**Hand-over after the visit to the sanitary-ware works**

They glaze basins and toilet pans by hand in open booths. Sprayers are hard to find, and the coat varies from shift to shift. They want a six-axis robot arm on a floor stand that carries the spray gun. With similar works, we expect to sell 300 a year.

- **Load and reach:** 6 kg on the tool face, counting gun, holder and hoses, with its centre up to 100 mm beyond that face. Reach is 1.6 m from the waist axis to the wrist centre.
- **Movement:** the waist turns through at least 300°, and makes a half turn in 2 s with full load and reach. The gun returns to a taught point within 0.5 mm.
- **Safety:** if the controller loses one of the three large axes at full speed, the machine itself must catch it.
- **Place:** the robot's mounting face stands 800 mm above the floor, level with the ware carousel. The feet stay within 700 × 700 mm. Robot and stand together weigh at most 350 kg.
- **Surroundings:** wet glaze mist all day and a hose-down each shift, so IP65.
- **Must fit:** tool face to ISO 9409-1-40-4-M6. The robot's base takes M16 bolts on a 300 mm square, because some works have their own plinths. The gun weighs 0.75 kg and clamps on a 16 mm rod. Its three hoses (16, 13 and 6 mm) come from a balancer on the booth wall.
- **Supply:** the cabinet, which we buy in, gives the motors 220 V three-phase, for up to 5.5 kW of rated motor power in all.
- **Cost:** €11,000 to build, without the cabinet.

We have a general machine shop with sheet-metal work, welding and painting. Regular suppliers cover castings, forgings, extrusions, mouldings, rubber goods, gears, heat treatment and automation parts.

## Design

**What the shoulder has to hold**

The worst static case is the arm stretched out level. I allow 21 kg for the upper arm, 17 kg for the elbow and 13 kg for forearm and wrist, all to be weighed. About the shoulder that gives 9.81 × (6 × 1.66 + 13 × 1.25 + 17 × 0.76 + 21 × 0.37) = 460 N m.

A 1.5 kW motor through a 121:1 cycloidal reducer gives 4.77 × 121 × 0.8 = 462 N m, which leaves nothing for movement. A 2 kW motor gives about 615 N m. A 3 kW motor would bring the six motors to 5.85 kW, over the cabinet's limit. So J2 gets 2 kW, with no balancer.

I could put the elbow's motor and reducer at the shoulder and drive the elbow by a parallel link. That takes 6.9 kg off the arm's end, or 6.9 × 9.81 × 0.74 = 50 N m. It also adds link bearings in the glaze mist. I keep the drive in the elbow: 750 W and 121:1 give 230 N m against about 125 N m.

The links are 740 mm from shoulder to elbow and 720 mm along the forearm, whose axis lies 100 mm above the elbow's. With the shoulder 170 mm ahead of the waist axis and J2 at its 85° limit, the wrist centre reaches 170 + 737 + 727 = 1,634 mm.

**The wrist**

Both wrist motors could sit behind the elbow and drive through nested shafts. Carrying them in the wrist, some 0.65 m further out, costs 1.36 × 9.81 × 0.65 = 9 N m at the shoulder, and saves those long shafts and their bearings. Two 100 W motors therefore lie across the wrist housing, each with a toothed belt under a side cover.

J5 has 24/15 × 50 = 80:1 and 17 N m. The load takes 6 × 9.81 × 0.2 = 12 N m and the wrist's own overhang about 1 N m more. J6 is driven by a shaft on the J5 axis and a pair of mitre gears, so it turns when J5 bends, and the controller has to correct for that. It gives 7 N m; 6 kg sitting 50 mm off its axis needs 3.

J4 uses a 400 W motor, a belt and a hollow strain-wave reducer, 80:1 in all, for 50 N m against about 13. I estimate 380 N m of tilting on its bearing with J1 to J3 at full speed together; it allows 580.

**Thirteen cables through a turning waist**

Cables looped round the outside of a waist that turns 330° would hang in the mist. I want them up the middle, so the motor must stand beside the axis. A 27-tooth pinion drives a 99-tooth gear on the input of a hollow 32.5:1 reducer, 119:1 in all. The half turn needs 180 / (2 − 0.4) = 113°/s with 0.4 s ramps, so any ratio up to 18,000 / 113 = 159 would do.

The gears belong ahead of the reducer. Their 0.16 mm of backlash at 99 mm radius is 1.6 mrad. At the output that would be 2.6 mm at full reach; divided by 32.5 it is 0.08 mm.

The moving links have about 6 × 1.83² + 13 × 1.42² + 17 × 0.93² + 21 × 0.54² = 67 kg m², or 75 with the turntable. Rotor and gears add some 30. Reaching 148°/s in 0.4 s takes 105 × 2.58 / 0.4 = 680 N m, and the 1.5 kW motor peaks at 1,200.

The harness lies in a free turn in the base and rises through a 39 mm bore. Its 660 mm takes 165° either way, or 250° a metre, in cable rated for 360. J4 twists its four cables over 513 mm, which is 341° a metre. That margin is thin.

**Catching a runaway**

At full speed the waist holds ½ × 75 × 2.58² = 250 J, plus about 100 J in rotor and gears. A rigid lug would stop that in almost no distance. Instead a steel striker hangs on a pin between two polyurethane buffers, and its foot gives 44 mm at a post on the base. A linear spring would peak at 2 × 350 / 0.044 = 16 kN; I design for 18 because polyurethane stiffens. That is with the motor off. If it still drives, 1,200 × 0.044 / 0.208 adds 250 J and the linear peak is about 27 kN: striker, post and buffers must be resized, and J2's and J3's stops and the stand's anchors worked out likewise.

J2 and J3 meet buffers 2° to 3.5° beyond their ranges. I estimate 45 kN on J2's lug in a full-speed overrun, so the lug is 36 × 60 mm and runs into a buttress on the arm's root. J4 to J6 have only the controller's limits.

J3's downward stop stands at 38°. At 88°, like the upward one, it would let the wrist centre in to 205 mm from the waist axis, inside the turntable. With J2 at 85° and J3's buffer squeezed by another 8°, the centre stays 170 + 737 + 75 − 472 = 510 mm out. The wrist reaches 104 mm round it, which leaves 406 mm; the stand's corners lie at 375 and the connectors end at 393. J2 overrunning to 95° with J3 at 35° leaves the centre at 521. At every J2 angle the wrist passes the turntable at least 642 − 104 = 538 mm from the shoulder axis, and no part of the turntable lies that far out.

The price is room close to the robot. Level with the carousel the wrist centre comes no nearer than 0.73 m to the waist axis, and at shoulder height 0.94 m.

**Metal and process at 300 a year**

Base and turntable are sand-cast in ductile iron: their weight loads neither shoulder nor elbow, and they must be stiff. Beyond the shoulder the links are sand-cast A356-T6. The upper arm milled from solid would need a block of 895 × 170 × 166 mm, or 68 kg of aluminium, which the cost aim rules out. Die-casting tools would not pay at 300 shots a year. Sand casting asks for draft, 3 mm of stock on machined faces, and cores that can be held and cleaned out.

Flat covers, brackets and motor plates are laser-cut, round parts turned, and the waist gears hobbed and case-hardened, with ground seats. Motors, reducers, belts, pulleys, bearings, seals and buffers are bought.

J2's twelve M10 screws, at 36 kN each on a 54 mm radius, hold 12 × 36,000 × 0.15 × 0.054 = 3,500 N m by friction, against a peak of 1,800. A diamond pin in each joint sets the angle without fighting the spigot.

Between the J4 reducer and the forearm tube sits a collar. The reducer's screws lie on a 64 mm circle and the tube's bore narrows to 58, so no key could reach them through the tube.

**A stand that cannot tip**

J2's overrun puts 45 × 0.138 = 6.2 kN m into the stand. Free-standing, it would tip at 261 × 9.81 × 0.315 = 810 N m. To stand by weight alone it would need 6,200 / (9.81 × 0.315) = 2,000 kg against a limit of 350, so it is anchored. The anchors stand on a 582 mm square, 823 mm across its corners, so one takes up to 6.2 / 0.823 = 7.5 kN.

A closed box of 5 mm plate would have 64 kg in its sides, and would shut in the screws and the breather under the top. A frame of 60 × 60 × 5 tube weighs about 51 kg and leaves them within reach. Its top is faced loose and screwed on, since welding would pull it out of flat.

**Keeping glaze out, and getting in**

The J1 and J2 motors stand in the open and are IP65 themselves; the others are shut in. Covers lie on 1 mm nitrile gaskets squeezed to 0.8, and rubber bushes seal each cable in its own hole. The gun's hoses stay outside and slide through an eye on the upper arm.

Assembly runs upwards: stand, waist unit on its base, J1 motor, J2 reducer and motor, arm, elbow, forearm and wrist, with elbow and wrist built up on the bench. The harness is pulled in with their covers off; connectors, battery and gun come last. Plugs under the rear cover, not in the model yet, will let the forearm come off alone. Pairs of 4 mm holes across J2 to J6 take a gauge for setting zero.

**Check against the brief**

- 6 kg at 1.6 m: met, 1,634 mm; J2 uses 460 of 615 N m and J5 13 of 17.
- Waist range: met, 330° against 300°. Half turn: met by calculation, 180 / 148 + 0.4 = 1.6 s against 2.
- Return within 0.5 mm: to be tested.
- Runaway: open until the stops are resized, then to be tested, with the arm folded too. There the wrist clears the turntable by calculation, but not surely the base's connectors and the stand: 406 − 393 = 13 mm is gone with 1.2° more squeeze at J3, and the cabinet's cables stick out further. J3's stop must act earlier and the connectors need angled hoods. At J3 a corner of the stop lug may yield slightly in a full-speed overrun, so it must be thickened.
- Mounting height 800 mm: met. Feet: met, 630 mm square within 700.
- Mass: met on an estimate of 261 kg against 350, to be weighed. If the castings come out 40 kg heavier, it still holds.
- IP65: to be tested.
- Tool face, base bolts, gun rod and hoses: met, with four M6 on a 40 mm circle, M16 on a 300 mm square, a 16 mm rod, and 16 + 13 = 29 mm of hose across a 34 mm eye, the 6 mm one beside them.
- Supply: met, 4.85 of 5.5 kW at 220 V.
- Cost: not costed; castings and drives must be priced against €11,000 before release. Sand castings, flat laser-cut parts, a tube stand and catalogue drives serve it.

Weak spots still open: J4's cable twist is close to its rating, and J4 to J6 have no hard stops. J4 passes that rating 10° beyond its range and needs a swinging stop like the waist's; for J5 and J6 the buyer must be asked. The gun reaches 290 mm from the wrist centre; turned in toward the robot, it can strike the stand or the connectors before a buffer acts, and break. Its holder needs a breakaway joint.

design.py (build123d, millimetres) builds the pieces and their assembly, and ends with product, the parts list, where each made piece names the folder of its shop programs. Its other words: bodies: what moves as one, the first standing still; joins: how the copies of a body hold; joints: a tree, each at 0 in the pose drawn; couples: gears, screws, belts and cables; cables: drawn only; order: each copy with the way it comes from, and how far; show: about six seconds of the product at work; stands: false if it is held, hung or bolted down; mounted: what a wall, door or bench holds; yearly: how many are made in a year; spec: the ratings, loads, sizes and flows of such a product; drives: what moves each axis; tools: tool points with their payload. Part 1 of 6:

FILE: design.py
"""Six-axis glaze-spraying robot, 6 kg at 1.6 m, on its welded stand."""

import functools
import math
from bisect import bisect
from itertools import accumulate
from typing import NamedTuple

from build123d import *


# ---------------------------------------------------------------- words for faces, patterns and machined features

def facing(way, x=0.0, y=0.0, z=0.0):
    """The plane through a point that looks along an axis; on upright planes v points up."""
    normal, across = {"+X": ((1, 0, 0), (0, 1, 0)), "-X": ((-1, 0, 0), (0, -1, 0)), "+Y": ((0, 1, 0), (-1, 0, 0)),
                      "-Y": ((0, -1, 0), (1, 0, 0)), "+Z": ((0, 0, 1), (1, 0, 0)), "-Z": ((0, 0, -1), (1, 0, 0))}[way]
    return Plane((x, y, z), across, normal)


def shifted(plane, u, v):
    return Plane(plane.from_local_coords((u, v)), plane.x_dir, plane.z_dir)


def top(z):
    return facing("+Z", z=z)


def under(z):
    return facing("-Z", z=z)


def polar(radius, angle):
    return radius * math.cos(math.radians(angle)), radius * math.sin(math.radians(angle))


def ring(pcd, count, start=0.0):
    return [polar(pcd / 2, start + k * 360 / count) for k in range(count)]


def corners(width, height, u=0.0, v=0.0):
    return [(u + a * width / 2, v + b * height / 2) for a, b in ((1, -1), (1, 1), (-1, 1), (-1, -1))]


def oblong(width, height, radius, u=0.0, v=0.0):
    """A rounded rectangle as an outline: the circles (u, v, r) that a band runs round, anticlockwise."""
    return [(*p, radius) for p in corners(width - 2 * radius, height - 2 * radius, u, v)]


def grown(outline, by):
    return [(u, v, r + by) for u, v, r in outline]


CENTRE = [(0, 0)]
PITCH = {3: 0.5, 4: 0.7, 5: 0.8, 6: 1.0, 8: 1.25, 10: 1.5, 12: 1.75, 14: 2.0, 16: 2.0}
CLEARANCE = {3: 3.4, 4: 4.5, 5: 5.5, 6: 6.6, 8: 9.0, 10: 11.0, 12: 13.5, 14: 15.5, 16: 18.0}
DRILL_POINT = 140


class Holes(NamedTuple):
    """Holes that enter at a plane. sink: counterbore (d, depth); above: metal that stands over the plane; passage: how far the drill goes on."""
    plane: Plane
    spots: list
    d: float
    depth: float
    kind: str = "plain"  # plain, tapped or reamed
    through: bool = True
    sink: tuple = None
    above: float = 0.0
    pitch: float = None
    passage: float = 0.0

    @property
    def lead(self):
        return self.pitch or PITCH[self.d]

    @property
    def drill(self):
        return {"plain": lambda: self.d, "tapped": lambda: round(self.d - self.lead + 0.001, 1), "reamed": lambda: round(self.d - (0.2 if self.d < 13 else 0.5), 1)}[self.kind]()

    @property
    def drilled(self):
        return self.passage or self.depth + (0 if self.through or self.kind == "plain" else 3 * self.lead if self.kind == "tapped" else 1.5)


class Bore(NamedTuple):
    """A round seat or face under a plane. inner: what is open already; fit: an H7 seat with a lead-in."""
    plane: Plane
    d: float
    depth: float
    above: float = 0.0
    inner: float = 0.0
    fit: bool = False
    spots: list = CENTRE


class Pocket(NamedTuple):
    """A milled oblong about its plane's origin."""
    plane: Plane
    width: float
    height: float
    radius: float
    depth: float
    above: float = 0.0


class Faced(NamedTuple):
    """A face that is milled right across."""
    plane: Plane
    width: float
    height: float
    above: float


class BackFaced(NamedTuple):
    """The back of a flange, cut from the side; the plane looks away from the flange."""
    plane: Plane
    d: float
    inner: float
    above: float


def tapped(plane, spots, size, depth, through=False, **more):
    return Holes(plane, spots, size, depth, "tapped", through, **more)


def clear(plane, spots, size, depth, **more):
    return Holes(plane, spots, CLEARANCE[size], depth, **more)


def reamed(plane, spot, d, depth, through=False, **more):
    return Holes(plane, [spot], d, depth, "reamed", through, **more)


def zero_mark(x, y, z, way="+Z"):
    """One of two holes that line up across a joint at its zero, and take a two-pin gauge"""
    return Holes(facing(way, x, y, z), CENTRE, 4, 3, through=False, above=0.5)


# ---------------------------------------------------------------- axes

STAND_HEIGHT = 800
SHOULDER_HEIGHT, SHOULDER_OFFSET = 525, 170
UPPER_ARM, ELBOW_OFFSET, FOREARM, FLANGE_REACH = 740, 100, 720, 100
POSE = {"J1": 3, "J2": -14, "J3": -7, "J4": -10, "J5": -42, "J6": -10}  # from upright arm and level forearm
RANGE = {"J1": (-165, 165), "J2": (-85, 66), "J3": (-35, 85), "J4": (-175, 175), "J5": (-122.5, 122.5), "J6": (-360, 360)}

BASE = Pos(0, 0, STAND_HEIGHT)
TURRET = BASE * Rot(0, 0, POSE["J1"])
ARM = TURRET * Pos(0, SHOULDER_OFFSET, SHOULDER_HEIGHT) * Rot(POSE["J2"], 0, 0)
ELBOW = ARM * Pos(0, 0, UPPER_ARM) * Rot(POSE["J3"], 0, 0)
FORE = ELBOW * Pos(0, 0, ELBOW_OFFSET) * Rot(0, POSE["J4"], 0)
WRIST = FORE * Pos(0, FOREARM, 0) * Rot(POSE["J5"], 0, 0)
TOOL = WRIST * Rot(0, POSE["J6"], 0)

# ---------------------------------------------------------------- shop-wide sizes

STOCK = 3  # on cast faces that are machined
DRAFT = 1.2
LEAD_IN = 0.8
EDGE = 0.5  # chamfer on turned corners
SLIP, WIDE_SLIP = 0.04, 0.12  # off a spigot's diameter; off one whose seat is circled on the mill
TIGHT = 0.02  # off the hole that holds a dowel
DIAMOND_LAND, DIAMOND_WAIST = 0.2, 0.7  # of a diamond pin's diameter: the width of its two lands, and across its relief
SLIDING, END_FLOAT = 0.015, 0.5  # on the seat of a bearing's outer ring (H7), and between that ring and its shoulder
KEYS = {8: (2, 1.2, 1.0), 14: (5, 3, 2.3)}  # DIN 6885 by shaft: side, depth in the shaft, depth in the hub
GASKET_SHEET, GASKET = 1.0, 0.8  # as cut, and as squeezed
CORD, CORD_GROOVE, CORD_REBATE = 2.0, (2.7, 1.6), 1.5  # O-ring cord; its groove's width and depth; its rebate in a face
HUB_SEAL, TILT_SEAL, FACE_SEAL, DECK_SEAL, ELBOW_SEAL, SKIRT_SEAL = 25, 36, 58, 106, 110, 224  # bores of the O-rings in faces

# ---------------------------------------------------------------- stand

STAND_TOP, STAND_PLATE, STAND_SKIM = 530, 23, 2  # 25 mm plate, faced loose and screwed onto the welded frame
STAND_PAD, STAND_PAD_TOE, STAND_PAD_PLATE = 80, 32, 12  # welded into the frame's corners
STAND_PAD_PROUD = 1  # over rails and legs: the top lies on the four pads alone, shimmed to within 0.1
STAND_PAD_SPOTS = [(63, 18), (18, 63)]  # from the frame's inner corner
TUBE, TUBE_WALL, TUBE_CORNER = 60, 5, 8
LEG_PITCH = 456
FOOT, FOOT_PLATE, FOOT_OUT = 130, 12, 22
ANCHOR = 28
FRAME_HEIGHT = STAND_HEIGHT - STAND_PLATE - STAND_PAD_PROUD
LEG_LENGTH = FRAME_HEIGHT - FOOT_PLATE
RAIL_LENGTH = LEG_PITCH - TUBE
RAIL_HEIGHTS = (FRAME_HEIGHT - TUBE / 2, 380)
GUSSET, GUSSET_TOE, GUSSET_PLATE = 70, 22, 8
VENT = 6
BASE_BOLTS = corners(300, 300)
BASE_DOWELS = [(-165, 90), (165, -90)]  # the base takes one in a hole and one in a slot
DRAIN_SPOT = (0, -60)  # in the stand's top, under the base

# ---------------------------------------------------------------- base

BASE_FLANGE, BASE_FLANGE_TOP, BOLT_SEAT = 360, 25, 23
BASE_PARTING = 14
CONE_FOOT, CONE_HEAD, DECK, DECK_UNDER, CONE_WALL = 162, 135, 220, 198, 8
BOX_WIDTH, BOX_TOP, BOX_BACK, BOX_MIDDLE = 214, 180, -246, 97
BOX_OPENING = (172, 128)
BOX_PAD = 187
BLOCK, BLOCK_TOP, BLOCK_AT = 46, 217, (65, -209)
POST_AT, POST_D, POST_HEIGHT, POST_SLOT = (0, -208), 32, 45, 5
POST_BOSS, POST_ROOT = 36, 28  # under the box's roof and run into its back wall, for the post's thread
CARRIER_SEAT = DECK - 4
FLOOR_SEAL, FLOOR_CORD, FLOOR_REBATE = 320, 3, 2.4  # O-ring against the stand
CONNECTOR_FACE = facing("-Y", 0, BOX_BACK, BOX_MIDDLE)
CONNECTOR_PLATE = (210, 164, 5)
CONNECTOR_PLATE_SPOTS = [*corners(192, 146), (0, 73), (0, -73)]
CONNECTORS = [(-12, 0), (52, 0)]  # size 16B: cut-out 35 x 86, holes 32 x 103
CONNECTOR_CUTOUT, CONNECTOR_HOLES = (35, 86), (32, 103)
CONNECTOR_SPOTS = [p for at in CONNECTORS for p in corners(*CONNECTOR_HOLES, *at)]
BOND_SPOT = (0, -85)  # under the deck
ANCHOR_SPOT, ANCHOR_EYE, ANCHOR_SEAT = (30, -88), (32, 58), 15  # the harness's clamp under the deck: beside and below its screw
ANCHOR_BORE, ANCHOR_WIDTH = 40, 16
GALLERY_AT, J1_OUTLET = 48, facing("+Y", 0, CONE_HEAD + 1, DECK - 14)  # old grease leaves under the J1 reducer
EARTH_SPOT, EARTH_STUD = (-62, -45), (10, 12, 6)  # diameter, length, thread
BATTERY_FACE = facing("-X", -107, -180, 101)
BATTERY_COVER, BATTERY_WINDOW = (112, 128, 4), (82, 98)
BATTERY_COVER_SPOTS = corners(97, 113)
HOLDER_V = -22
HOLDER_SPOTS = [(-14, HOLDER_V), (14, HOLDER_V)]
CELL_PITCH, CELL_HEIGHT = 17, 12
BOARD, BOARD_V, BOARD_GAP = (70, 40, 1.6), 23, 8
BOARD_HOLES, BOARD_HOLE, BOARD_CORNER = corners(62, 32), 3.2, 2
BOARD_CELL_PLUGS, BOARD_OUTLET = [(-18, -11), (18, -11)], (0, 15)
SWITCH_FACE_Y, SWITCH_BRACKET = -150, (114, 34, 50, 4)  # width, foot, height, sheet
SWITCHES, SWITCH_HEIGHT = (-2, 72), 34
SWITCH_MIDDLE = sum(SWITCHES) / 2
SWITCH_SPOTS = [(u + a, SWITCH_HEIGHT) for u in SWITCHES for a in (-10, 10)]
SWITCH_BRACKET_SPOTS = [(SWITCH_MIDDLE + u, -22) for u in (-20, 20)]
SWITCH_GLAND = [(SWITCH_MIDDLE, -20)]
SWITCH_SEAT = facing("+Z", 0, SWITCH_FACE_Y, BOX_PAD)

# ---------------------------------------------------------------- servo motors and reducers, to catalogue sizes


class Servo(NamedTuple):
    frame: float
    body: float
    shield: float
    cap: float
    flange: float
    spigot: float
    pilot: float
    pcd: float
    screw: int
    shaft: float
    reach: float
    key: float = 0

    @property
    def spots(self):
        return ring(self.pcd, 4, 45)

    @property
    def shoulder(self):
        return self.pilot + (4 if self.key else 0)

    @property
    def socket(self):
        return 10 if self.frame > 50 else 7

    @property
    def power_at(self):
        return self.body - 0.46 * self.frame

    @property
    def encoder_at(self):
        return self.body + self.shield + self.cap / 2


J1_SERVO = Servo(130, 166, 21, 29, 12, 110, 6, 145, 8, 22, 55, 6)
J2_SERVO = J1_SERVO._replace(body=196)
J3_SERVO = Servo(80, 135, 8, 22, 8, 70, 3, 90, 6, 19, 35, 6)
J4_SERVO = Servo(60, 98, 4, 18, 7, 50, 3, 70, 5, 14, 30)
WRIST_SERVO = Servo(40, 88, 3, 17, 6, 30, 2.5, 46, 4, 8, 25)


class Reducer(NamedTuple):
    """z = 0 on the face that the case is screwed to, +z toward the output. A diamond dowel of diameter pin clocks the link on the output."""
    flange: float
    thick: float
    pilot: float
    back: float
    nose: float
    output: float
    face: float
    bore: float
    case_spots: list
    case_screw: int
    output_spots: list
    output_screw: int
    pin: float
    pin_spot: tuple


# Screws are class 12.9. At a friction of 0.15 the outputs hold, before their dowels bear, 3100, 3500, 1130, 425, 100 and 48 N m.
J1_REDUCER = Reducer(222, 22, 182, 18, 44, 160, 56, 66, ring(204, 8, 22.5), 10, ring(130, 8, 22.5), 10, 10, (65, 0))
J2_REDUCER = Reducer(192, 24, 160, 18, 42, 140, 50, 29, ring(176, 12, 15), 8, ring(108, 12, 15), 10, 10, (0, 54))
J3_REDUCER = Reducer(134, 20, 106, 6, 38, 94, 48, 31, ring(122, 8, 22.5), 6, ring(72, 10), 8, 8, (0, 36))
J4_REDUCER = Reducer(142, 24, 118, 12, 30, 104, 34, 39, ring(132, 12, 15), 5, ring(64, 8, 22.5), 6, 6, (0, 32))
J5_REDUCER = Reducer(79, 8, 63, 2, 22, 46, 28, 16, ring(71, 6), 4, ring(27, 6), 5, 4, (0, 13.5))
J6_REDUCER = Reducer(66, 8, 48, 30, 20, 38, 25, 14, ring(57, 6), 3, ring(17, 6), 4, 4, (0, 15.5))
RATIO = {"J1": 32.5, "J2": 121, "J3": 121, "J4": 50, "J5": 50, "J6": 50}

# ---------------------------------------------------------------- J1 and turntable

J1_SEAT = under(CARRIER_SEAT + J1_REDUCER.face)
SKIRT_D, SKIRT_FOOT, RIM_UNDER, RIM_TOP, RIM_R = 262, 222, 285, 301, 162
SKIRT_SPIGOT, SKIRT_HEAD = 224, 290
SKIRT_SPOTS = ring(245, 12)
DRUM_R, DRUM_TOP, DRUM_PAD = 137, 361, 362
TURRET_PARTING = 293
MODULE, PINION_TEETH, WHEEL_TEETH, BACKLASH = 2, 27, 99, 0.08
WHEEL_FOOT, WHEEL_FACE, WHEEL_PILOT = 308, 18, 64
WHEEL_SPOTS, WHEEL_WINDOWS, WHEEL_WINDOW = ring(78, 6), ring(130, 6, 30), 44
J1_MOTOR_ANGLE, SHELF_TOP, SHELF_UNDER = 172, 410, 393
J1_MOTOR_AT = polar(MODULE * (PINION_TEETH + WHEEL_TEETH) / 2, J1_MOTOR_ANGLE)
J1_MOTOR_SEAT = Plane((*J1_MOTOR_AT, SHELF_TOP), (-1, 0, 0), (0, 0, 1))
PINION_FOOT = WHEEL_FOOT - 2
PINION_LENGTH = SHELF_TOP - J1_SERVO.shoulder - PINION_FOOT
GEAR_BOSS, GEAR_ROOM = 53, 38
WHEEL_BEARING, WHEEL_BEARING_AT = (60, 78, 10), 334  # 6812
TUBE_SEAL, TUBE_SEAL_AT = (45, 62, 7), 347
CABLE_TUBE_BORE, CABLE_TUBE_TOP = 39, 357
SEAL_CONE, SEAL_CONE_LENGTH = 41.4, 5  # 20 degrees: leads the seal's lip onto the tube
TUBE_GUIDE, TUBE_GUIDE_TOP = 48.5, 338  # in the 50 bores it centres the turret within 0.75 before the lip reaches the cone
BUSH_SEAT, BUSH_BORE, BUSH_D, BUSH_FLANGE, BUSH_RING = 371, 50, 82, 3, 4  # the harness is sealed and gripped on the turntable
BUSH_SPOTS = ring(68, 4, 45)
TRUNK_AT, LANES = (5, -4), [(0, 0), *ring(16, 8, 180)[::-1]]  # the arm's nine cables
TRUNK_SIZES = (7, 4.5, 6, 4.5, 5, 4.5, 5, 4.5, 3.5)  # power and encoder cables of J3 to J6, and the upper arm's earth lead
TURRET_LEADS = [(d, polar(r, angle)) for d, r, angle in ((9, 13, 167), (6, 14, 209), (9, 13, 115), (6, 14, 73))]
LUG_X, LUG_Y, LUG = 176, 80, 26
LUG_FACES = [facing(way, x, y, 297) for way, x in (("-X", -LUG_X), ("+X", LUG_X)) for y in (-LUG_Y, LUG_Y)]
# The striker hangs on a pin between two buffers, in a window of the rim's front lug. Its foot gives 44 mm at the post while a buffer gives 20:
# the links' 250 J at full speed and reach, and 100 J from rotor and gears, stop under 18 kN at the post and 40 kN in the buffer.
STRIKER_PIVOT, STRIKER_PIN = (20, 213, 375), (20, 70)
STRIKER_PIN_OVER = 0.015  # ground to m6, which makes it 0.035 tight in the boss
STRIKER_PLATE, STRIKER_STEM, STRIKER_KNEE, STRIKER_DROP = 30, 40, 92, 155
STRIKER_FOOT, STRIKER_TOE = 62, 3  # its ends lean, so that they lie flat on the post at full stroke
STRIKER_PAD, STRIKER_PAD_SPOTS, STRIKER_PAD_SEAT = (30, 44, 46), [(0, -11), (0, 11)], 8
STRIKER_PRELOAD, STRIKER_PLAY = 0.5, 1  # on each buffer; each side of the striker
STRIKER_WALLS = (16, 10, 26)  # at the window's ends, before it and behind it
STRIKER_WINDOW = (STRIKER_STEM + 2 * (STRIKER_PAD[2] - STRIKER_PRELOAD), STRIKER_PLATE + 2 * STRIKER_PLAY)
STRIKER_LUG_TOP, PIVOT_BOSS = RIM_UNDER + STRIKER_PAD[1], (50, 40)
STRIKER_SEAT = facing("-Y", *STRIKER_PIVOT).offset(-STRIKER_PLATE / 2)
DOG_ANGLE, DOG = -50, (62, 22, 12)
DOG_RADII = (141, 154)
RIM_SPOTS = [polar(150, a) for a in (-85, -110, -20, 10, 40)]  # spare places for the dog
RIB_X, BRACKET_X, J2_MOTOR_X = (45, 70), 80, -45
RING_R, RING_X = 110, 48
RIB = [(-76, 356, 8), (100, 356, 8), (205, 450, 12), (120, 600, 20), (-72, 420, 12)]
RIB_WINDOW = [(-33, 362, 12), (36, 362, 12), (36, 478, 12), (14, 478, 12), (-33, 428, 12)]
MARK_LUG = [(SHOULDER_OFFSET - 12, 630, 6), (SHOULDER_OFFSET + 12, 630, 6), (SHOULDER_OFFSET, 674, 11)]
MARK_SPOTS, MARK_BACK = [(0, 148), (0, 126)], facing("-X", 60, SHOULDER_OFFSET, SHOULDER_HEIGHT)
J2_SEAT = facing("+X", BRACKET_X, SHOULDER_OFFSET, SHOULDER_HEIGHT)
J2_MOTOR_SEAT = Plane((J2_MOTOR_X, SHOULDER_OFFSET, SHOULDER_HEIGHT), (0, 0, -1), (-1, 0, 0))
SHOULDER_PAD, SHOULDER_PAD_FACE = (30, 52), facing("-Y", 6, SHOULDER_OFFSET - 88, 555)  # cast on the back of the shoulder's cone
BUFFER, BUFFER_RADIUS, J2_STOPS = (36, 40, 40), 138, (68, -87)  # the angles at which the arm's lug lies flat on a buffer
ABUTMENT, ABUTMENT_SIDES, ARM_LUG_HALF = (38, 30, 38), (1, -1), 18  # cast behind each buffer
BUFFER_SCREW_AT = 9  # toward the abutment, out of the lug's stroke
BUFFER_FACES = [shifted(Plane(J2_SEAT.origin, (0, *polar(1, 90 + stop)), J2_SEAT.z_dir), BUFFER_RADIUS, side * (ARM_LUG_HALF + BUFFER[1] / 2)) for stop, side in zip(J2_STOPS, ABUTMENT_SIDES)]
BUFFER_SPOTS = [tuple(J2_SEAT.to_local_coords(shifted(face, 0, side * BUFFER_SCREW_AT).origin))[:2] for face, side in zip(BUFFER_FACES, ABUTMENT_SIDES)]
RIB_SPOTS = [(-50, 542), (-44, 522)]  # for the user's cable clips
CLAMP_FACE = facing("+X", BRACKET_X, -30, 450)
CLAMP_SPOTS, CLAMP_EYE, CLAMP_SHEET = [(-30, -32), (-12, -12)], (-16, 48), 3
TRAY_SEAT = facing("+Z", 108, -42, DRUM_PAD)
TRAY_SPOTS, TRAY_SHEET, GUIDE_AT = [(0, -14), (0, 14)], 5, (136, -10)
GUIDE_R, GUIDE_BORE, GUIDE_WIDTH, GUIDE_HOLES = 43, 48, 26, (-18, 18)
GUIDE_SPOTS = [(GUIDE_AT[0] + u, GUIDE_AT[1]) for u in GUIDE_HOLES]
J1_PLUG_SEAT = 20
J1_PLUGS = [facing("-X", J1_MOTOR_AT[0] - GEAR_BOSS + 3, J1_MOTOR_AT[1], z) for z in (344, 370)]  # spot-faced: grease in, and its level
J1_VENT = facing("+Z", -20, -80, DRUM_TOP)
J2_PLUG = Plane((10, SHOULDER_OFFSET + 81, SHOULDER_HEIGHT), (1, 0, 0), (0, 1, 0))

# ---------------------------------------------------------------- upper arm

ARM_INSIDE, ARM_PARTING, ARM_WALL = 152, 163, 7
ARM_ROWS = [(-85, 85, 208), (10, 85, 224), (100, 81, 241), (200, 72, 245), (400, 58, 245), (590, 54, 242), (660, 59, 233), (730, 68, 208), (810, 70, 194)]  # along, half width, outer face
ARM_ROOM = (82, 676)
ARM_FULLNESS = (7, 10)
ROOT_FACE = facing("-X", BRACKET_X + J2_REDUCER.face - 4)
ROOT_BOSS, ROOT_POCKET, ROOT_FLOOR = 82, 68, 161
HEAD_FACE = facing("-X", 128, 0, UPPER_ARM)
HEAD_BOSS, HEAD_POCKET, HEAD_FLOOR = 68, 49, 161
ROOT_HUB, HEAD_HUB = facing("+X", ROOT_FLOOR), facing("+X", HEAD_FLOOR, 0, UPPER_ARM)
PORT_X, PORT_Y, PORTS, PORT_PAD, PORT = 246, 8, (215, 610), (62, 84), (34, 60)
PORT_FACES = [facing("+X", PORT_X, PORT_Y, z) for z in PORTS]
PORT_SPOTS = corners(50, 70)
# The stop lug covers its buffer and takes 45 kN, which ends an overrun at full speed. A buttress ties it to the root boss, and a pad behind the wall to both sides.
ARM_LUG, ARM_LUG_X, ARM_LUG_BLEND = (101, 161), 84, 6  # its foot and head along the arm
BUTTRESS, BUTTRESS_X = [(0, 30, 44), (0, 144, 32)], ROOT_FACE.origin.X + 1
LUG_BACKING, LUG_BACKING_ENDS = 20, (165, 215)  # the wall there; where it begins to thin, and where it has run out
ARM_BOND, ARM_BOND_BOSS = facing("+X", 180, PORT_Y, PORTS[0] - 12), 20  # the arm's own earth screw, behind the lower port
PORT_WALL, PORT_LINER, LINER_LIP = 18, 1.5, 4
PAD_BELOW, PAD = 90, (66, 22, 30)
PAD_FACE = facing("-X", 148, 0, UPPER_ARM - PAD_BELOW)
PAD_KEY, PAD_SPOTS, PAD_SEAT = (28, 14, 22), [(-7, 0), (7, 0)], 4  # a cast tongue inside the buffer backs both its ends
HOSE_FACE = facing("+X", 250, 0, 530)
HOSE_SPOTS, HOSE_EYE = [(-12, 0), (12, 0)], (92, 22)

# ---------------------------------------------------------------- elbow

BARREL_R, BARREL_END, LID_X, BARREL_WALL = 77, 122, -148, 7
LID_FACE = facing("-X", LID_X)
BEAK = [(14, 4, 62), (92, 8, 19), (92, 42, 19), (56, 57, 22)]  # the barrel's front, in y and z
BEAK_END = 92
LID = [(0, 0, 74), (-56, 57, 19), (-92, 42, 16), (-92, 8, 16)]
LID_SPOTS = [polar(67, a) for a in (-10, 45, 95, 238, 290)] + [(-62, 68), (-100, 46), (-99, 2)]
LID_SHEET = 4
J3_SEAT = facing("+X", 84)
J3_FLANGE = 18
J3_FLANGE_DOWEL = (0, 61)
J3_STOPS, STOP_LUG_X = {1: 38, -1: 88}, (84, 142)  # the angles at which a lug meets the buffer, downward and upward; the lugs' ends
STOP_RAMP, STOP_RAMP_R = 24, 105  # ties the rear lug to the thick wall under the J3 flange: its length, and its radius at the lug
STOP_LUG = [(3, -PAD_BELOW - 3, 3), (34, -60, 6), (31, -24, 5), (5, -56, 5)]  # from the buffer's end, as they meet
HOOD, HOOD_HALF = [(1.5, 60, 10), (108, 60, 12), (106, 176, 14), (40, 224, 14), (-36, 232, 12)], 52
HOOD_BOSSES = [(4, 252), (56, 242)]
NOSE_R, NOSE_Y, NOSE_CORE = 72, 122, 110
J4_SEAT = facing("+Y", 0, NOSE_Y, ELBOW_OFFSET)
J4_BEARING, J4_BEARING_AT = (50, 65, 7), 72  # 6810
REAR_SLANT = 13
REAR_FACE = Plane((0, -29, 161), (1, 0, 0), (0, *polar(-1, REAR_SLANT)))
REAR_FLANGE, REAR_OPENING, REAR_DEPTH, REAR_WALL = (98, 158, 9), (82, 128), 80, 4.5
REAR_SPOTS = corners(82, 144)
REAR_SECTIONS = [(8, 84, -76, 74, 22), (36, 82, -75, 65, 21.5), (71, 80, -72, 52, 21), (77.5, 76, -68, 47, 19), (REAR_DEPTH, 68, -63, 42, 15)]  # depth, width, foot, head, corner
REAR_PORT = facing("+X", 44, -42, 38)
BELT_PITCH, BELT_WIDTH, BELT_BACK, PITCH_LINE = 5, 9, 1.7, 0.57  # HTD 5M
GROOVE_ROOT, GROOVE_DEPTH, GROOVE_TIP = 1.6, 2.2, 0.45  # HTD 5M
PULLEY_HUB, PULLEY_FLANGE, PULLEY_FACE = 6, 1.5, 10
J4_TEETH, J4_CENTRES = (20, 32), 64.3  # belt 260-5M
J4_PLATE, J4_PLATE_SPOTS = (80, 84, 5), corners(69, 56, 0, 11)
J4_PLATE_SEAT = facing("-Y", 0, 26, ELBOW_OFFSET + J4_CENTRES)
J4_PULLEY_AT, J4_SHAFT_BORE, J4_PULLEY_BORE, J4_SLEEVE = 30, 26, 32, 38
J4_PULLEY_SPOTS = ring(39, 4)
J4_SHAFT_AT, J4_SHAFT_LENGTH = J4_PULLEY_AT + PULLEY_HUB + PULLEY_FLANGE, 68
GUARD_SEAT = facing("-Y", 0, J4_PLATE_SEAT.origin.Y, ELBOW_OFFSET)  # a plate shuts the cables out of the belt chamber
GUARD_SHEET, GUARD_SPOTS, GUARD_EYE = 3, [(31.5, 23), (-31.5, 23)], 27
GRIP_POST, GRIP_AT, GRIP = (7, 45, 4), (0, 12), (25, 30, 3)  # the posts' flats, length and thread; the grommet's place; its groove, lips and their thickness
WRIST_LANES = [(-3, 3), (-3, -3), (3, -3), (3, 3)]  # the wrist's four cables
GRIP_LANES = {0: (-3.5, 6.5), 1: (4, 6.5), **{4 + k: (u, v - 3.5) for k, (u, v) in enumerate(WRIST_LANES)}}
J3_PLUG_ANGLE, J3_GREASE_AT, J3_PLUG_WELL = 212, 8, 14
J3_PLUG_PROUD = 4.5  # the plug seals in the motor flange itself, and stands free in the housing's well
J3_PLUG = Plane((J3_SEAT.origin.X - J3_FLANGE + J3_GREASE_AT, *polar(BARREL_R - 1.5, J3_PLUG_ANGLE)), (1, 0, 0), (0, *polar(1, J3_PLUG_ANGLE)))

# ---------------------------------------------------------------- forearm and wrist

COLLAR_SEAT = facing("+Y", 0, J4_SEAT.origin.Y + J4_REDUCER.face - 3)
COLLAR_D, COLLAR, COLLAR_SPIGOT = 122, 23, 78
SLEEVE_D, SLEEVE_WALL, SLEEVE_LENGTH, SLEEVE_GLUE = 22, 1, 155, 0.05  # keeps the cables off the spinning J4 input
TUBE_START, TUBE_END, TUBE_R, TUBE_CORE, TUBE_FLANGE = COLLAR_SEAT.origin.Y + COLLAR, 500, 36, 29, 12
TUBE_REAR_SPOTS, TUBE_FRONT_SPOTS = ring(104, 8), corners(84, 84)
COLLAR_DOWEL, WRIST_DOWEL = polar(52, 67.5), (0, -51.5)
TUBE_FRONT, WRIST_PILOT = (112, 112), 66
WRIST_BUSH, WRIST_BUSH_LANES = 54, [polar(21, angle) for angle in (-60, -80, -100, -120)]  # grips the cables beyond J4
WRIST_HALF, FORK_GAP, THROAT, FORK_R = 60, 38, 635, 57
WRIST_SIDE = [(-210, -48, 10), (0, 0, FORK_R), (-210, 48, 10)]  # from the J5 axis
BELLY, BELLY_DEPTH = (100, 130), 76
BELLY_FACE = facing("-Z", 0, TUBE_END - STOCK + BELLY[1] / 2, STOCK - BELLY_DEPTH)
BELLY_LID, BELLY_WINDOW, BELLY_SPOTS = (94, 122, 4), (62, 90), [*corners(82, 104), (-41, 0), (41, 0)]
COVER_DEPTH, COVER_WALL, COVER_SINK = 26, 5, 8
COVER_SPOTS = [(-209, -47), (-209, 47), (-80, -50), (-80, 50), polar(49, -45), polar(49, 45)]
LEFT_FACE = Plane((-WRIST_HALF, FOREARM, 0), (0, 1, 0), (-1, 0, 0))
RIGHT_FACE = Plane((WRIST_HALF, FOREARM, 0), (0, 1, 0), (1, 0, 0))
J5_TEETH, J5_CENTRES = (15, 24), 121  # belt 340-5M
J6_TEETH, J6_CENTRES = (24, 24), 175  # belt 470-5M
PLATE_SINK, WRIST_PLATE, WRIST_PLATE_SPOTS = 5, (42, 82, 4), corners(24, 70)
MOTOR_BAY, MOTOR_WINDOW = -(J5_CENTRES + J6_CENTRES) / 2, (104, 60)
WRIST_PULLEY_AT = 2.6
TILT_R, TILT_HALF, TILT_NOSE_R, TILT_NOSE = 41, 34, 33, 58
J6_SEAT = facing("+Y", 0, TILT_NOSE)
TILT_LEFT, TILT_RIGHT = facing("-X", -TILT_HALF), facing("+X", TILT_HALF)
TILT_WALL, TRUNNION_SPIGOT, TRUNNION_SPOTS = 10, 38, ring(46, 4, 45)
TRUNNION_BEARING, TRUNNION_BEARING_AT = (30, 47, 9), 15  # 6906
FORK_SEAL, FORK_SEAL_AT, TRUNNION_FLANGE = (55, 63, 5), 40.5, 9  # the lip runs on the trunnion's flange
TILT_PLUGS = [top(TILT_R - 0.5), under(0.5 - TILT_R)]  # grease in and out
SHAFT_BEARING, SHAFT_BEARINGS_AT = (8, 22, 7), (-8, 18)  # 608
MITRE_TEETH, MITRE_MODULE, MITRE_BACK = 20, 1.25, 25
MITRE_SHIM = (8.1, 12, 1)  # behind each gear, chosen for 0.05 to 0.1 of backlash
FLANGE_D, FLANGE_THICK, FLANGE_RECESS = 50, 20, 25  # ISO 9409-1-40-4-M6
FLANGE_SPOTS, FLANGE_DOWEL = ring(40, 4, 45), [(20, 0)]  # ISO 9409-1-40-4-M6
ROD_D, ROD_LENGTH, HOLDER_PLATE, HOLDER_BOSS, GUN_AT = 16, 165, 8, 20, 145


# ================================================================ shapes that many pieces share

def tangents(outline):
    """For each circle of an outline: where the band comes onto it, the middle of its arc, and where it leaves. A negative radius makes a hollow."""
    normals = []
    for (u, v, r), (p, q, s) in zip(outline, outline[1:] + outline[:1]):
        normals.append(math.atan2(q - v, p - u) - math.acos((r - s) / math.hypot(p - u, q - v)))
    arcs = []
    for (u, v, r), a, b in zip(outline, normals[-1:] + normals, normals):
        arcs.append([(u + r * math.cos(t), v + r * math.sin(t)) for t in (a, a + (b - a) % math.copysign(math.tau, r) / 2, b)])
    return arcs


def band(outline, plane=Plane.XY):
    """The sketch inside a band that runs round the circles."""
    with BuildSketch(plane) as sketch:
        if len(outline) == 1:
            with Locations(outline[0][:2]):
                Circle(outline[0][2])
        else:
            arcs = tangents(outline)
            with BuildLine():
                for arc, following in zip(arcs, arcs[1:] + arcs[:1]):
                    ThreePointArc(*arc)
                    Line(arc[2], following[0])
            make_face()
    return sketch.sketch


def drafted(plane, outline, *heights, edge=0.0, angle=DRAFT):
    """A cast lump that narrows away from a plane, to one side or both, with its far edges rounded."""
    with BuildPart() as lump:
        for height in heights:
            far = grown(outline, -abs(height) * math.tan(math.radians(angle)))
            loft([band(outline, plane), band(far, plane.offset(height))], ruled=True)
        for height in heights if edge else ():
            fillet([e for e in lump.edges() if abs(plane.to_local_coords(e.center()).Z - height) < 1e-3], edge)
    return lump.part


def broken(profile, edge=EDGE):
    """A closed profile of (diameter, z), anticlockwise, with its square outer corners chamfered."""
    points = []
    for before, (d, z), after in zip(profile[-1:] + profile, profile, profile[1:] + profile[:1]):
        come, go = ((d - before[0]) / 2, z - before[1]), ((after[0] - d) / 2, after[1] - z)
        a, b = math.hypot(*come), math.hypot(*go)
        if d > 0 and min(a, b) > 2 * edge + 0.1 and come[0] * go[1] - come[1] * go[0] > 0.99 * a * b:
            points += [(d - 2 * edge * come[0] / a, z - edge * come[1] / a), (d + 2 * edge * go[0] / b, z + edge * go[1] / b)]
        else:
            points.append((d, z))
    return points


def turned(profile, plane=Plane.XY, edge=EDGE):
    """A profile of (diameter, z), revolved about the plane's normal."""
    with BuildPart() as solid:
        with BuildSketch(Plane(plane.origin, plane.x_dir, -plane.y_dir)):
            Polygon(*[(d / 2, z) for d, z in (broken(profile, edge) if edge else profile)], align=None)
        revolve(axis=Axis(plane.origin, plane.z_dir))
    return solid.part


def steps(*rows, bore=0):
    """The profile of a stepped shaft from rows of (diameter, from, to)."""
    return [(bore, rows[0][1]), *[p for d, a, b in rows for p in ((d, a), (d, b))], (bore, rows[-1][2])]


def round_bar(plane, d, start, end):
    return turned(steps((d, start, end)), plane, 0)


def slab(plane, outline, start, end):
    with BuildPart() as solid:
        extrude(band(outline, plane.offset(start)), amount=end - start, dir=plane.z_dir)
    return solid.part


def room_of(cut):
    """The solids that a machined feature takes away."""
    if isinstance(cut, Faced):
        return [slab(cut.plane, oblong(cut.width, cut.height, 1), 0, cut.above)]
    if isinstance(cut, Pocket):
        return [slab(cut.plane, oblong(cut.width, cut.height, cut.radius), -cut.depth, cut.above + 0.01)]
    if isinstance(cut, BackFaced):
        return [turned(steps((cut.d, 0, cut.above), bore=cut.inner), cut.plane, 0)]
    over = cut.above + 0.01
    if isinstance(cut, Bore):
        mouth = [(cut.d, -LEAD_IN), (cut.d + 2 * LEAD_IN, 0), (cut.d + 2 * LEAD_IN, over)] if cut.fit else [(cut.d, over)]
        profile = [(0, -cut.depth), (cut.d, -cut.depth), *mouth, (0, over)]
    else:
        point = cut.drill / 2 / math.tan(math.radians(DRILL_POINT / 2))
        profile = [(0, -cut.depth - 0.01), (cut.d, -cut.depth - 0.01)] if cut.through else [(0, -cut.drilled - point), (cut.drill, -cut.drilled)]
        profile += [(cut.drill, -cut.depth), (cut.d, -cut.depth)] if cut.drill != cut.d and not cut.through else []
        profile += [(cut.d, -cut.sink[1]), (cut.sink[0], -cut.sink[1]), (cut.sink[0], over)] if cut.sink else [(cut.d, over)]
        profile.append((0, over))
    tool = turned(profile, edge=0)
    return [tool.moved(Location(cut.plane) * Pos(*spot)) for spot in cut.spots]


def machine(cuts):
    """Takes machined features out of the part that is being built."""
    if cuts:
        add([solid for cut in cuts for solid in room_of(cut)], mode=Mode.SUBTRACT)


def casting(outside, rooms, cuts):
    with BuildPart() as part:
        add(outside)
        for room in rooms:
            add(room, mode=Mode.SUBTRACT)
        machine(cuts)
    return part.part


def turned_and_drilled(profile, cuts=()):
    with BuildPart() as part:
        add(turned(profile))
        machine(cuts)
    return part.part


class Blank(NamedTuple):
    """A flat piece: its outline, the windows cut with it, and the holes that are drilled afterwards."""
    outline: list
    thickness: float
    windows: list = ()
    holes: list = ()


def eyes(spots, d):
    return [[(u, v, d / 2)] for u, v in spots]


def flat_piece(blank):
    with BuildPart() as part:
        extrude(band(blank.outline), amount=blank.thickness)
        for window in blank.windows:
            extrude(band(window), amount=blank.thickness, mode=Mode.SUBTRACT)
        machine(blank.holes)
    return part.part


def gear_sketch(teeth, plane):
    """Involute teeth, 20 degrees, with a tooth on +x."""
    pitch = MODULE * teeth / 2
    base, tip, root = pitch * math.cos(math.radians(20)), pitch + MODULE, pitch - 1.25 * MODULE
    involute = lambda r: math.degrees(math.tan(math.acos(base / r)) - math.acos(base / r))
    half = lambda r: math.degrees((math.pi * MODULE / 2 - BACKLASH) / (2 * pitch)) + involute(pitch) - involute(r)
    start = max(base + 0.01, root + 0.35 * MODULE)
    radii = [start + (tip - start) * k / 4 for k in range(5)]
    foot = half(start) + math.degrees(0.22 * MODULE / root)
    with BuildSketch(plane) as sketch:
        with BuildLine():
            for k in range(teeth):
                a = k * 360 / teeth
                for side in (-1, 1):
                    Line(polar(root, a + side * foot), polar(start, a + side * half(start)))
                    Spline(*[polar(r, a + side * half(r)) for r in radii])
                ThreePointArc(polar(tip, a - half(tip)), polar(tip, a), polar(tip, a + half(tip)))
                ThreePointArc(polar(root, a + foot), polar(root, a + 180 / teeth), polar(root, a + 360 / teeth - foot))
        make_face()
    return sketch.sketch


def cut_teeth(teeth, start, end):
    """Cuts the gaps of a spur gear into the blank that is being built."""
    gaps = slab(Plane.XY, [(0, 0, MODULE * (teeth / 2 + 2))], start, end).cut(Solid.extrude(gear_sketch(teeth, top(start)).face(), (0, 0, end - start)))
    add(gaps, mode=Mode.SUBTRACT)


def pulley_d(teeth):
    return round(teeth * BELT_PITCH / math.pi - 2 * PITCH_LINE, 1)


def belt_teeth(teeth, start):
    """A pulley's toothed rim: round-bottomed, flared grooves with rounded tips."""
    rim = pulley_d(teeth) / 2
    groove = band([(rim - GROOVE_DEPTH + GROOVE_ROOT, 0, GROOVE_ROOT), (rim + 1.5, 0, GROOVE_ROOT + 0.35)])
    with BuildPart() as part:
        with BuildSketch(top(start)) as outline:
            Circle(rim)
            add([groove.rotate(Axis.Z, (k + 0.5) * 360 / teeth) for k in range(teeth)], mode=Mode.SUBTRACT)
            fillet([v for v in outline.vertices() if abs(math.hypot(v.X, v.Y) - rim) < 1e-3 and math.hypot(v.X - rim, v.Y) > 1e-3], GROOVE_TIP)
        extrude(amount=PULLEY_FACE)
    return part.part


def shaft_key(d, start, end, side):
    """A parallel key where it lies in a shaft along z, toward +y or -y."""
    size, sunk, _ = KEYS[d]
    ends = [(0, z, size / 2 - 0.01) for z in (start + size / 2, end - size / 2)]
    return slab(facing("+Y" if side > 0 else "-Y"), ends, d / 2 - sunk, d / 2 - sunk + size)


def keyseat(z):
    return Pocket(facing("-Y", 0, -SHAFT_D / 2, z), KEYS[SHAFT_D][0], KEY_LENGTH, 0.95, KEYS[SHAFT_D][1], 0.1)


def hub_keyway(d, end):
    """The keyway of a hub, toward -y."""
    size, _, deep = KEYS[d]
    return slab(Plane.XY, oblong(size, d / 2 + deep, 0.15, 0, -(d / 2 + deep) / 2), 0, end)


def section(x, y0, y1, z0, z1, above, below, mid, slope):
    """The outline of a link across X: a full oval whose halves lean in from the parting at mid."""
    y, half, edges = (y0 + y1) / 2, (y1 - y0) / 2, []
    for high, power in ((z1 - mid, above), (z0 - mid, below)):
        lean = min(slope * abs(high), 0.6 * half)
        turns = [k * math.pi / 400 for k in range(401)]
        rise = [abs(math.sin(t)) ** (2 / power) if 0 < k < 400 else 0 for k, t in enumerate(turns)]
        fine = [Vector(x, y + (half - lean * r) * math.copysign(abs(math.cos(t)) ** (2 / power), math.cos(t)), mid + high * r) for t, r in zip(turns, rise)]
        run = [0, *accumulate((b - a).length for a, b in zip(fine, fine[1:]))]
        spots = [(bisect(run, s := run[-1] * k / 16) - 1, s) for k in range(1, 16)]
        points = [fine[0], *(fine[i] + (fine[i + 1] - fine[i]) * ((s - run[i]) / (run[i + 1] - run[i])) for i, s in spots), fine[-1]]
        ways = [Vector(0, -lean, way * high).normalized() * (run[-1] / 16) for way in (1, -1)]
        edges.append(Edge.make_spline(points, ways, parameters=list(range(17)), scale=False))
    return Wire(edges)


def barrel_end(row, depth):
    """Rows that close a link with a hub of that radius."""
    x, y0, y1, z0, z1, *rest, mid = row
    rows = []
    for f in (0.12, 0.2, 0.3, 0.4, 0.5, 0.6, 0.7, 0.8, 0.87, 0.93, 0.97, 0.99, 1):
        high = 1 - (1 - f) ** 4 * 1.3
        rows.append((x + depth * (1 - math.sqrt(1 - f * f)), y0 * f, y1 * f, mid + (z0 - mid) * high, mid + (z1 - mid) * high, *rest, mid))
    return rows


def even(rows, count):
    """Rows at even steps, on curves that pass through the given ones and never overshoot them."""
    gaps = [math.hypot(b[0] - a[0], max(abs(v - u) for u, v in zip(a[1:5], b[1:5]))) for a, b in zip(rows, rows[1:])]
    rates = [[(v - u) / h for u, v in zip(a, b)] for a, b, h in zip(rows, rows[1:], gaps)]
    slopes = [rates[0], *([2 * p * q / (p + q) if p * q > 0 else 0 for p, q in zip(a, b)] for a, b in zip(rates, rates[1:])), rates[-1]]
    out = []
    for i in range(count):
        s, k = i * sum(gaps) / (count - 1), 0
        while k < len(gaps) - 1 and s > gaps[k]:
            s, k = s - gaps[k], k + 1
        t, h = s / gaps[k], gaps[k]
        out.append([(1 + 2 * t) * (1 - t) ** 2 * a + t * (1 - t) ** 2 * h * p + t * t * (3 - 2 * t) * b + t * t * (t - 1) * h * q
                    for a, b, p, q in zip(rows[k], rows[k + 1], slopes[k], slopes[k + 1])])
    return out


def lofted(rows, at):
    """A smooth solid through rows of (x, y0, y1, z0, z1, fullness above, fullness below, parting)."""
    near = [(rows[max(k - 1, 0)], rows[min(k + 1, len(rows) - 1)]) for k in range(len(rows))]
    steep = [min(math.hypot(1, abs(b[1] - a[1]) / (b[0] - a[0])), 4) for a, b in near]
    return Solid.make_loft([at * section(*row, math.tan(math.radians(2)) * s) for row, s in zip(rows, steep)])


# ================================================================ castings: the outside, the cored rooms, then what is machined

@functools.cache
def base_outside():
    parting = top(BASE_PARTING)
    with BuildPart() as part:
        add(drafted(parting, oblong(BASE_FLANGE, BASE_FLANGE, 20), BASE_FLANGE_TOP - BASE_PARTING, -BASE_PARTING - STOCK, edge=2, angle=2))
        with BuildSketch(Plane.XZ) as cone:
            Polygon((0, BASE_PARTING), (CONE_FOOT + 10, BASE_PARTING), (CONE_FOOT + 10, BASE_FLANGE_TOP - 1), (CONE_FOOT, BASE_FLANGE_TOP - 0.5),
                    (CONE_HEAD, DECK - 12), (CONE_HEAD - 0.5, DECK + STOCK), (0, DECK + STOCK), align=None)
            fillet([v for v in cone.vertices() if abs(v.X - CONE_FOOT) < 0.1], 10)
        revolve(axis=Axis.Z)
        length = 170
        add(drafted(parting, oblong(BOX_WIDTH, length, 8, 0, BOX_BACK - 6 + length / 2), BOX_TOP - BASE_PARTING, edge=3))
        add(drafted(parting, oblong(30, BATTERY_COVER[0] + 6, 6, BATTERY_FACE.origin.X + 9, BATTERY_FACE.origin.Y), 155))
        add(drafted(top(BOX_TOP - 4), oblong(SWITCH_BRACKET[0] + 8, 80, 6, SWITCH_MIDDLE, -153), BOX_PAD + STOCK - BOX_TOP + 4, angle=5))
        add(drafted(top(BOX_TOP - 4), oblong(POST_D + 38, 46, 8, 0, POST_AT[1] - 2), BOX_PAD + POST_SLOT - BOX_TOP + 4, angle=5))
        for side in (-1, 1):
            add(drafted(top(BOX_TOP - 4), oblong(BLOCK, BLOCK, 6, side * BLOCK_AT[0], BLOCK_AT[1]), BLOCK_TOP - BOX_TOP + 4, edge=3, angle=3))
    return part.part


@functools.cache
def base_rooms():
    foot, head = 2 * (CONE_FOOT - CONE_WALL), 2 * (CONE_HEAD - CONE_WALL)
    with BuildPart() as core:
        add(turned([(0, -8), (foot - 1, -8), (foot, BASE_FLANGE_TOP), (head + 4, DECK_UNDER - 8), (head - 12, DECK_UNDER - STOCK), (40, DECK_UNDER - STOCK), (38, DECK + 8), (0, DECK + 8)], edge=0))
        add(drafted(CONNECTOR_FACE.offset(-20), oblong(190, 146, 14), -143, edge=5, angle=0.5))
        add(drafted(top(BOX_PAD), [(*POST_AT, POST_BOSS / 2), (POST_AT[0], BOX_BACK, POST_BOSS / 2)], -POST_ROOT, edge=2, angle=3), mode=Mode.SUBTRACT)
        add(slab(CONNECTOR_FACE, oblong(*BOX_OPENING, 14), -21, 12))
    return [core.part]

BASE_CUTS = [
    Faced(under(0), BASE_FLANGE + 4, BASE_FLANGE + 4, STOCK + 0.5),
    Pocket(facing("-Z", 0, BASE_FLANGE / 2 + 11), 70, 24, 10.5, BASE_FLANGE_TOP + 1),  # the gate's stub
    Bore(under(0), FLOOR_SEAL, FLOOR_REBATE, inner=300),
    clear(under(0), BASE_BOLTS, 16, BASE_FLANGE_TOP),
    reamed(facing("-Z", *BASE_DOWELS[0]), (0, 0), 10, BASE_FLANGE_TOP + 1, True),
    Pocket(Plane((*BASE_DOWELS[1], 0), (*BASE_DOWELS[1], 0), (0, 0, -1)), 13, 10 + SLIP, 4.8, BASE_FLANGE_TOP + 1),
    clear(under(DECK_UNDER - STOCK), J1_REDUCER.output_spots, 10, DECK - DECK_UNDER + 2 * STOCK, sink=(18, STOCK)),
    tapped(under(DECK_UNDER - STOCK), [(u, -v) for u, v in (BOND_SPOT, ANCHOR_SPOT)], 6, 13, sink=(18, STOCK)),
    Bore(top(DECK), 2 * CONE_HEAD + 6, 0, STOCK + 0.5),
    Bore(top(DECK), J1_REDUCER.output, DECK - CARRIER_SEAT, fit=True),
    Bore(top(CARRIER_SEAT), DECK_SEAL + 2 * CORD, CORD_REBATE, inner=36),
    Holes(top(CARRIER_SEAT - CORD_REBATE), [(0, GALLERY_AT)], 6, 8, through=False),
    reamed(top(CARRIER_SEAT), J1_REDUCER.pin_spot, J1_REDUCER.pin, J1_REDUCER.pin + 1),
    Bore(top(CARRIER_SEAT), 55, 6, inner=36),
    Bore(top(CARRIER_SEAT - 6), 46, 16, inner=36, fit=True),
    Bore(top(BOLT_SEAT), 36, 0, 3, spots=BASE_BOLTS),
    Pocket(facing("+Z", SWITCH_MIDDLE, SWITCH_FACE_Y - 15, BOX_PAD), SWITCH_BRACKET[0] + 16, 42, 10.5, 0, STOCK + 0.5),
    Pocket(facing("+Z", *POST_AT, BOX_PAD), POST_D + 0.2, 64, 7.5, 0, POST_SLOT + 0.5),
    tapped(top(BOX_PAD), [POST_AT], 14, POST_ROOT, True),
    tapped(SWITCH_SEAT, SWITCH_BRACKET_SPOTS, 6, 19, True),
    tapped(SWITCH_SEAT, SWITCH_GLAND, 12, 19, True, pitch=1.5),
    Faced(CONNECTOR_FACE, BOX_WIDTH + 4, BOX_TOP, 6.5),
    tapped(CONNECTOR_FACE, CONNECTOR_PLATE_SPOTS, 6, 12),
    Pocket(BATTERY_FACE, BATTERY_COVER[0] + 12, BATTERY_COVER[1] + 12, 10.5, 0, 14),
    Pocket(BATTERY_FACE, *BATTERY_WINDOW, 10.5, 15),
    tapped(BATTERY_FACE, BATTERY_COVER_SPOTS, 5, 8.5),
]
BASE_HOLES = [tapped(J1_OUTLET, CENTRE, 10, 12, above=0.5, passage=J1_OUTLET.origin.Y - GALLERY_AT + 1)]


def make_base():
    return casting(base_outside(), base_rooms(), BASE_CUTS + BASE_HOLES)


@functools.cache
def drum_outside():
    """The turntable's lower half: rim, lugs, drum and the boss round the J1 pinion."""
    parting = top(TURRET_PARTING)
    with BuildPart() as part:
        add(drafted(parting, [(0, 0, RIM_R)], RIM_TOP - TURRET_PARTING, RIM_UNDER - STOCK - TURRET_PARTING, edge=1.5, angle=3))
        add(drafted(parting, [(0, 0, DRUM_R + 1)], DRUM_TOP - TURRET_PARTING, edge=3))
        for y in (-LUG_Y, LUG_Y):
            for side in (-1, 1):
                add(drafted(parting, oblong(64, LUG, 3, side * (LUG_X + 2 - 32), y), 16, RIM_UNDER - STOCK + 0.5 - TURRET_PARTING, angle=2))
        add(drafted(parting, [(*J1_MOTOR_AT, GEAR_BOSS)], SHELF_UNDER + 4 - TURRET_PARTING, RIM_UNDER - STOCK + 0.5 - TURRET_PARTING))
        (x, y, pin), (width, gap), (ends, front, back) = STRIKER_PIVOT, STRIKER_WINDOW, STRIKER_WALLS
        add(drafted(parting, oblong(108, 84, 8, x, y - 61), 20, RIM_UNDER - STOCK + 1 - TURRET_PARTING, angle=2))
        add(drafted(parting, oblong(width + 2 * ends, gap + front + back, 18, x, y + (front - back) / 2), STRIKER_LUG_TOP - TURRET_PARTING, RIM_UNDER - STOCK + 0.5 - TURRET_PARTING))
        add(drafted(parting, oblong(*PIVOT_BOSS, 6, x, y - (gap + PIVOT_BOSS[1]) / 2 + 0.5), pin + PIVOT_BOSS[0] / 2 - TURRET_PARTING, edge=3))
        add(drafted(top(DRUM_TOP - 4), [(0, 0, BUSH_D / 2 + 3)], BUSH_SEAT - DRUM_TOP + 4, angle=10))
        add(drafted(TRAY_SEAT.offset(-5), oblong(26, 52, 8), 5 + STOCK, angle=10))
    return part.part


def abutment(side):
    """The outline of the shoulder behind a J2 buffer, with stock on its face and a rounded back."""
    half, face, back = ABUTMENT[0] / 2, BUFFER[1] / 2 - STOCK, BUFFER[1] / 2 + ABUTMENT[1]
    return [(u, side * v, r) for u, v, r in ((half - 4, face + 4, 4), (half - 14, back - 14, 14), (14 - half, back - 14, 14), (4 - half, face + 4, 4))][::side]


@functools.cache
def turntable_outside():
    axis, rib = J2_SEAT.offset(-BRACKET_X), facing("+X", sum(RIB_X) / 2)
    half, ear = (RIB_X[1] - RIB_X[0]) / 2, BRACKET_X + STOCK - sum(RIB_X) / 2
    with BuildPart() as bracket:
        add(drafted(rib, RIB, half, -half, edge=3, angle=3))
        add(slab(rib, RIB_WINDOW, -half - 1, half + 1), mode=Mode.SUBTRACT)
        add(turned([(0, J2_MOTOR_X + 10), (126, J2_MOTOR_X + 10), (150, -5), (196, RING_X - 14), (2 * RING_R - 8, RING_X - 4), (2 * RING_R, RING_X + 4),
                    (2 * RING_R - 2, BRACKET_X + STOCK), (0, BRACKET_X + STOCK)], axis, 0))
        add(drafted(axis.offset(J2_MOTOR_X + 16), oblong(136, 136, 14), -16 - STOCK, 4, angle=3))
        add(drafted(facing("+Y", 0, 104), [(-50, 356, 4), (22, 356, 4), (8, 490, 4), (-50, 490, 4)], 9, -9, edge=2, angle=3))
        add(drafted(facing("+X", BRACKET_X - 10), MARK_LUG, 10 + STOCK - 0.5, -12, angle=3))
        add(drafted(SHOULDER_PAD_FACE.offset(-44), oblong(*SHOULDER_PAD, 10), 44, edge=3, angle=2))
        for face, side in zip(BUFFER_FACES, ABUTMENT_SIDES):
            add(drafted(face.offset(STOCK + 4 - ear), oblong(78, BUFFER[1] + ABUTMENT[1] + 9, 10, -17, side * (ABUTMENT[1] - 1) / 2), ear - 4.5, -6, angle=3))
            add(drafted(face, abutment(side), ABUTMENT[2], edge=2, angle=1.5))
        add(drafted(CLAMP_FACE.offset(-14), [(*p, 9) for p in CLAMP_SPOTS], 14 + STOCK - 0.5, angle=3))
    with BuildPart() as part:
        add(drum_outside())
        add(bracket.part)
        add(drafted(top(SHELF_TOP - 6), oblong(148, 142, 16, *J1_MOTOR_AT), 6 + STOCK, SHELF_UNDER - SHELF_TOP + 6, angle=5))
        add(turned([(0, -12), (2 * GEAR_BOSS - 8, -12), (130, 1), (0, 1)], facing("+Z", *J1_MOTOR_AT, SHELF_UNDER), 0))
    return part.part


@functools.cache
def turntable_rooms():
    """The gear chamber and the J2 grease room."""
    with BuildPart() as chamber:
        add(turned([(0, RIM_UNDER - 8), (216, RIM_UNDER - 8), (214, DRUM_TOP - 18), (202, DRUM_TOP - 12), (104, DRUM_TOP - 12), (96, WHEEL_BEARING_AT - 4),
                    (60, WHEEL_BEARING_AT - 4), (44, DRUM_TOP - 14), (42, BUSH_SEAT + 8), (0, BUSH_SEAT + 8)], edge=0))
        add(turned([(0, 295), (2 * GEAR_ROOM - 8, 295), (2 * GEAR_ROOM, 299), (2 * GEAR_ROOM + 2, SHELF_TOP + 8), (0, SHELF_TOP + 8)], facing("+Z", *J1_MOTOR_AT), 0))
    shoulder = turned([(0, J2_MOTOR_X - 8), (96, J2_MOTOR_X - 8), (98, J2_MOTOR_X + 16), (126, 0), (152, 30), (152, BRACKET_X + 8), (0, BRACKET_X + 8)], J2_SEAT.offset(-BRACKET_X), 0)
    return [chamber.part, shoulder]
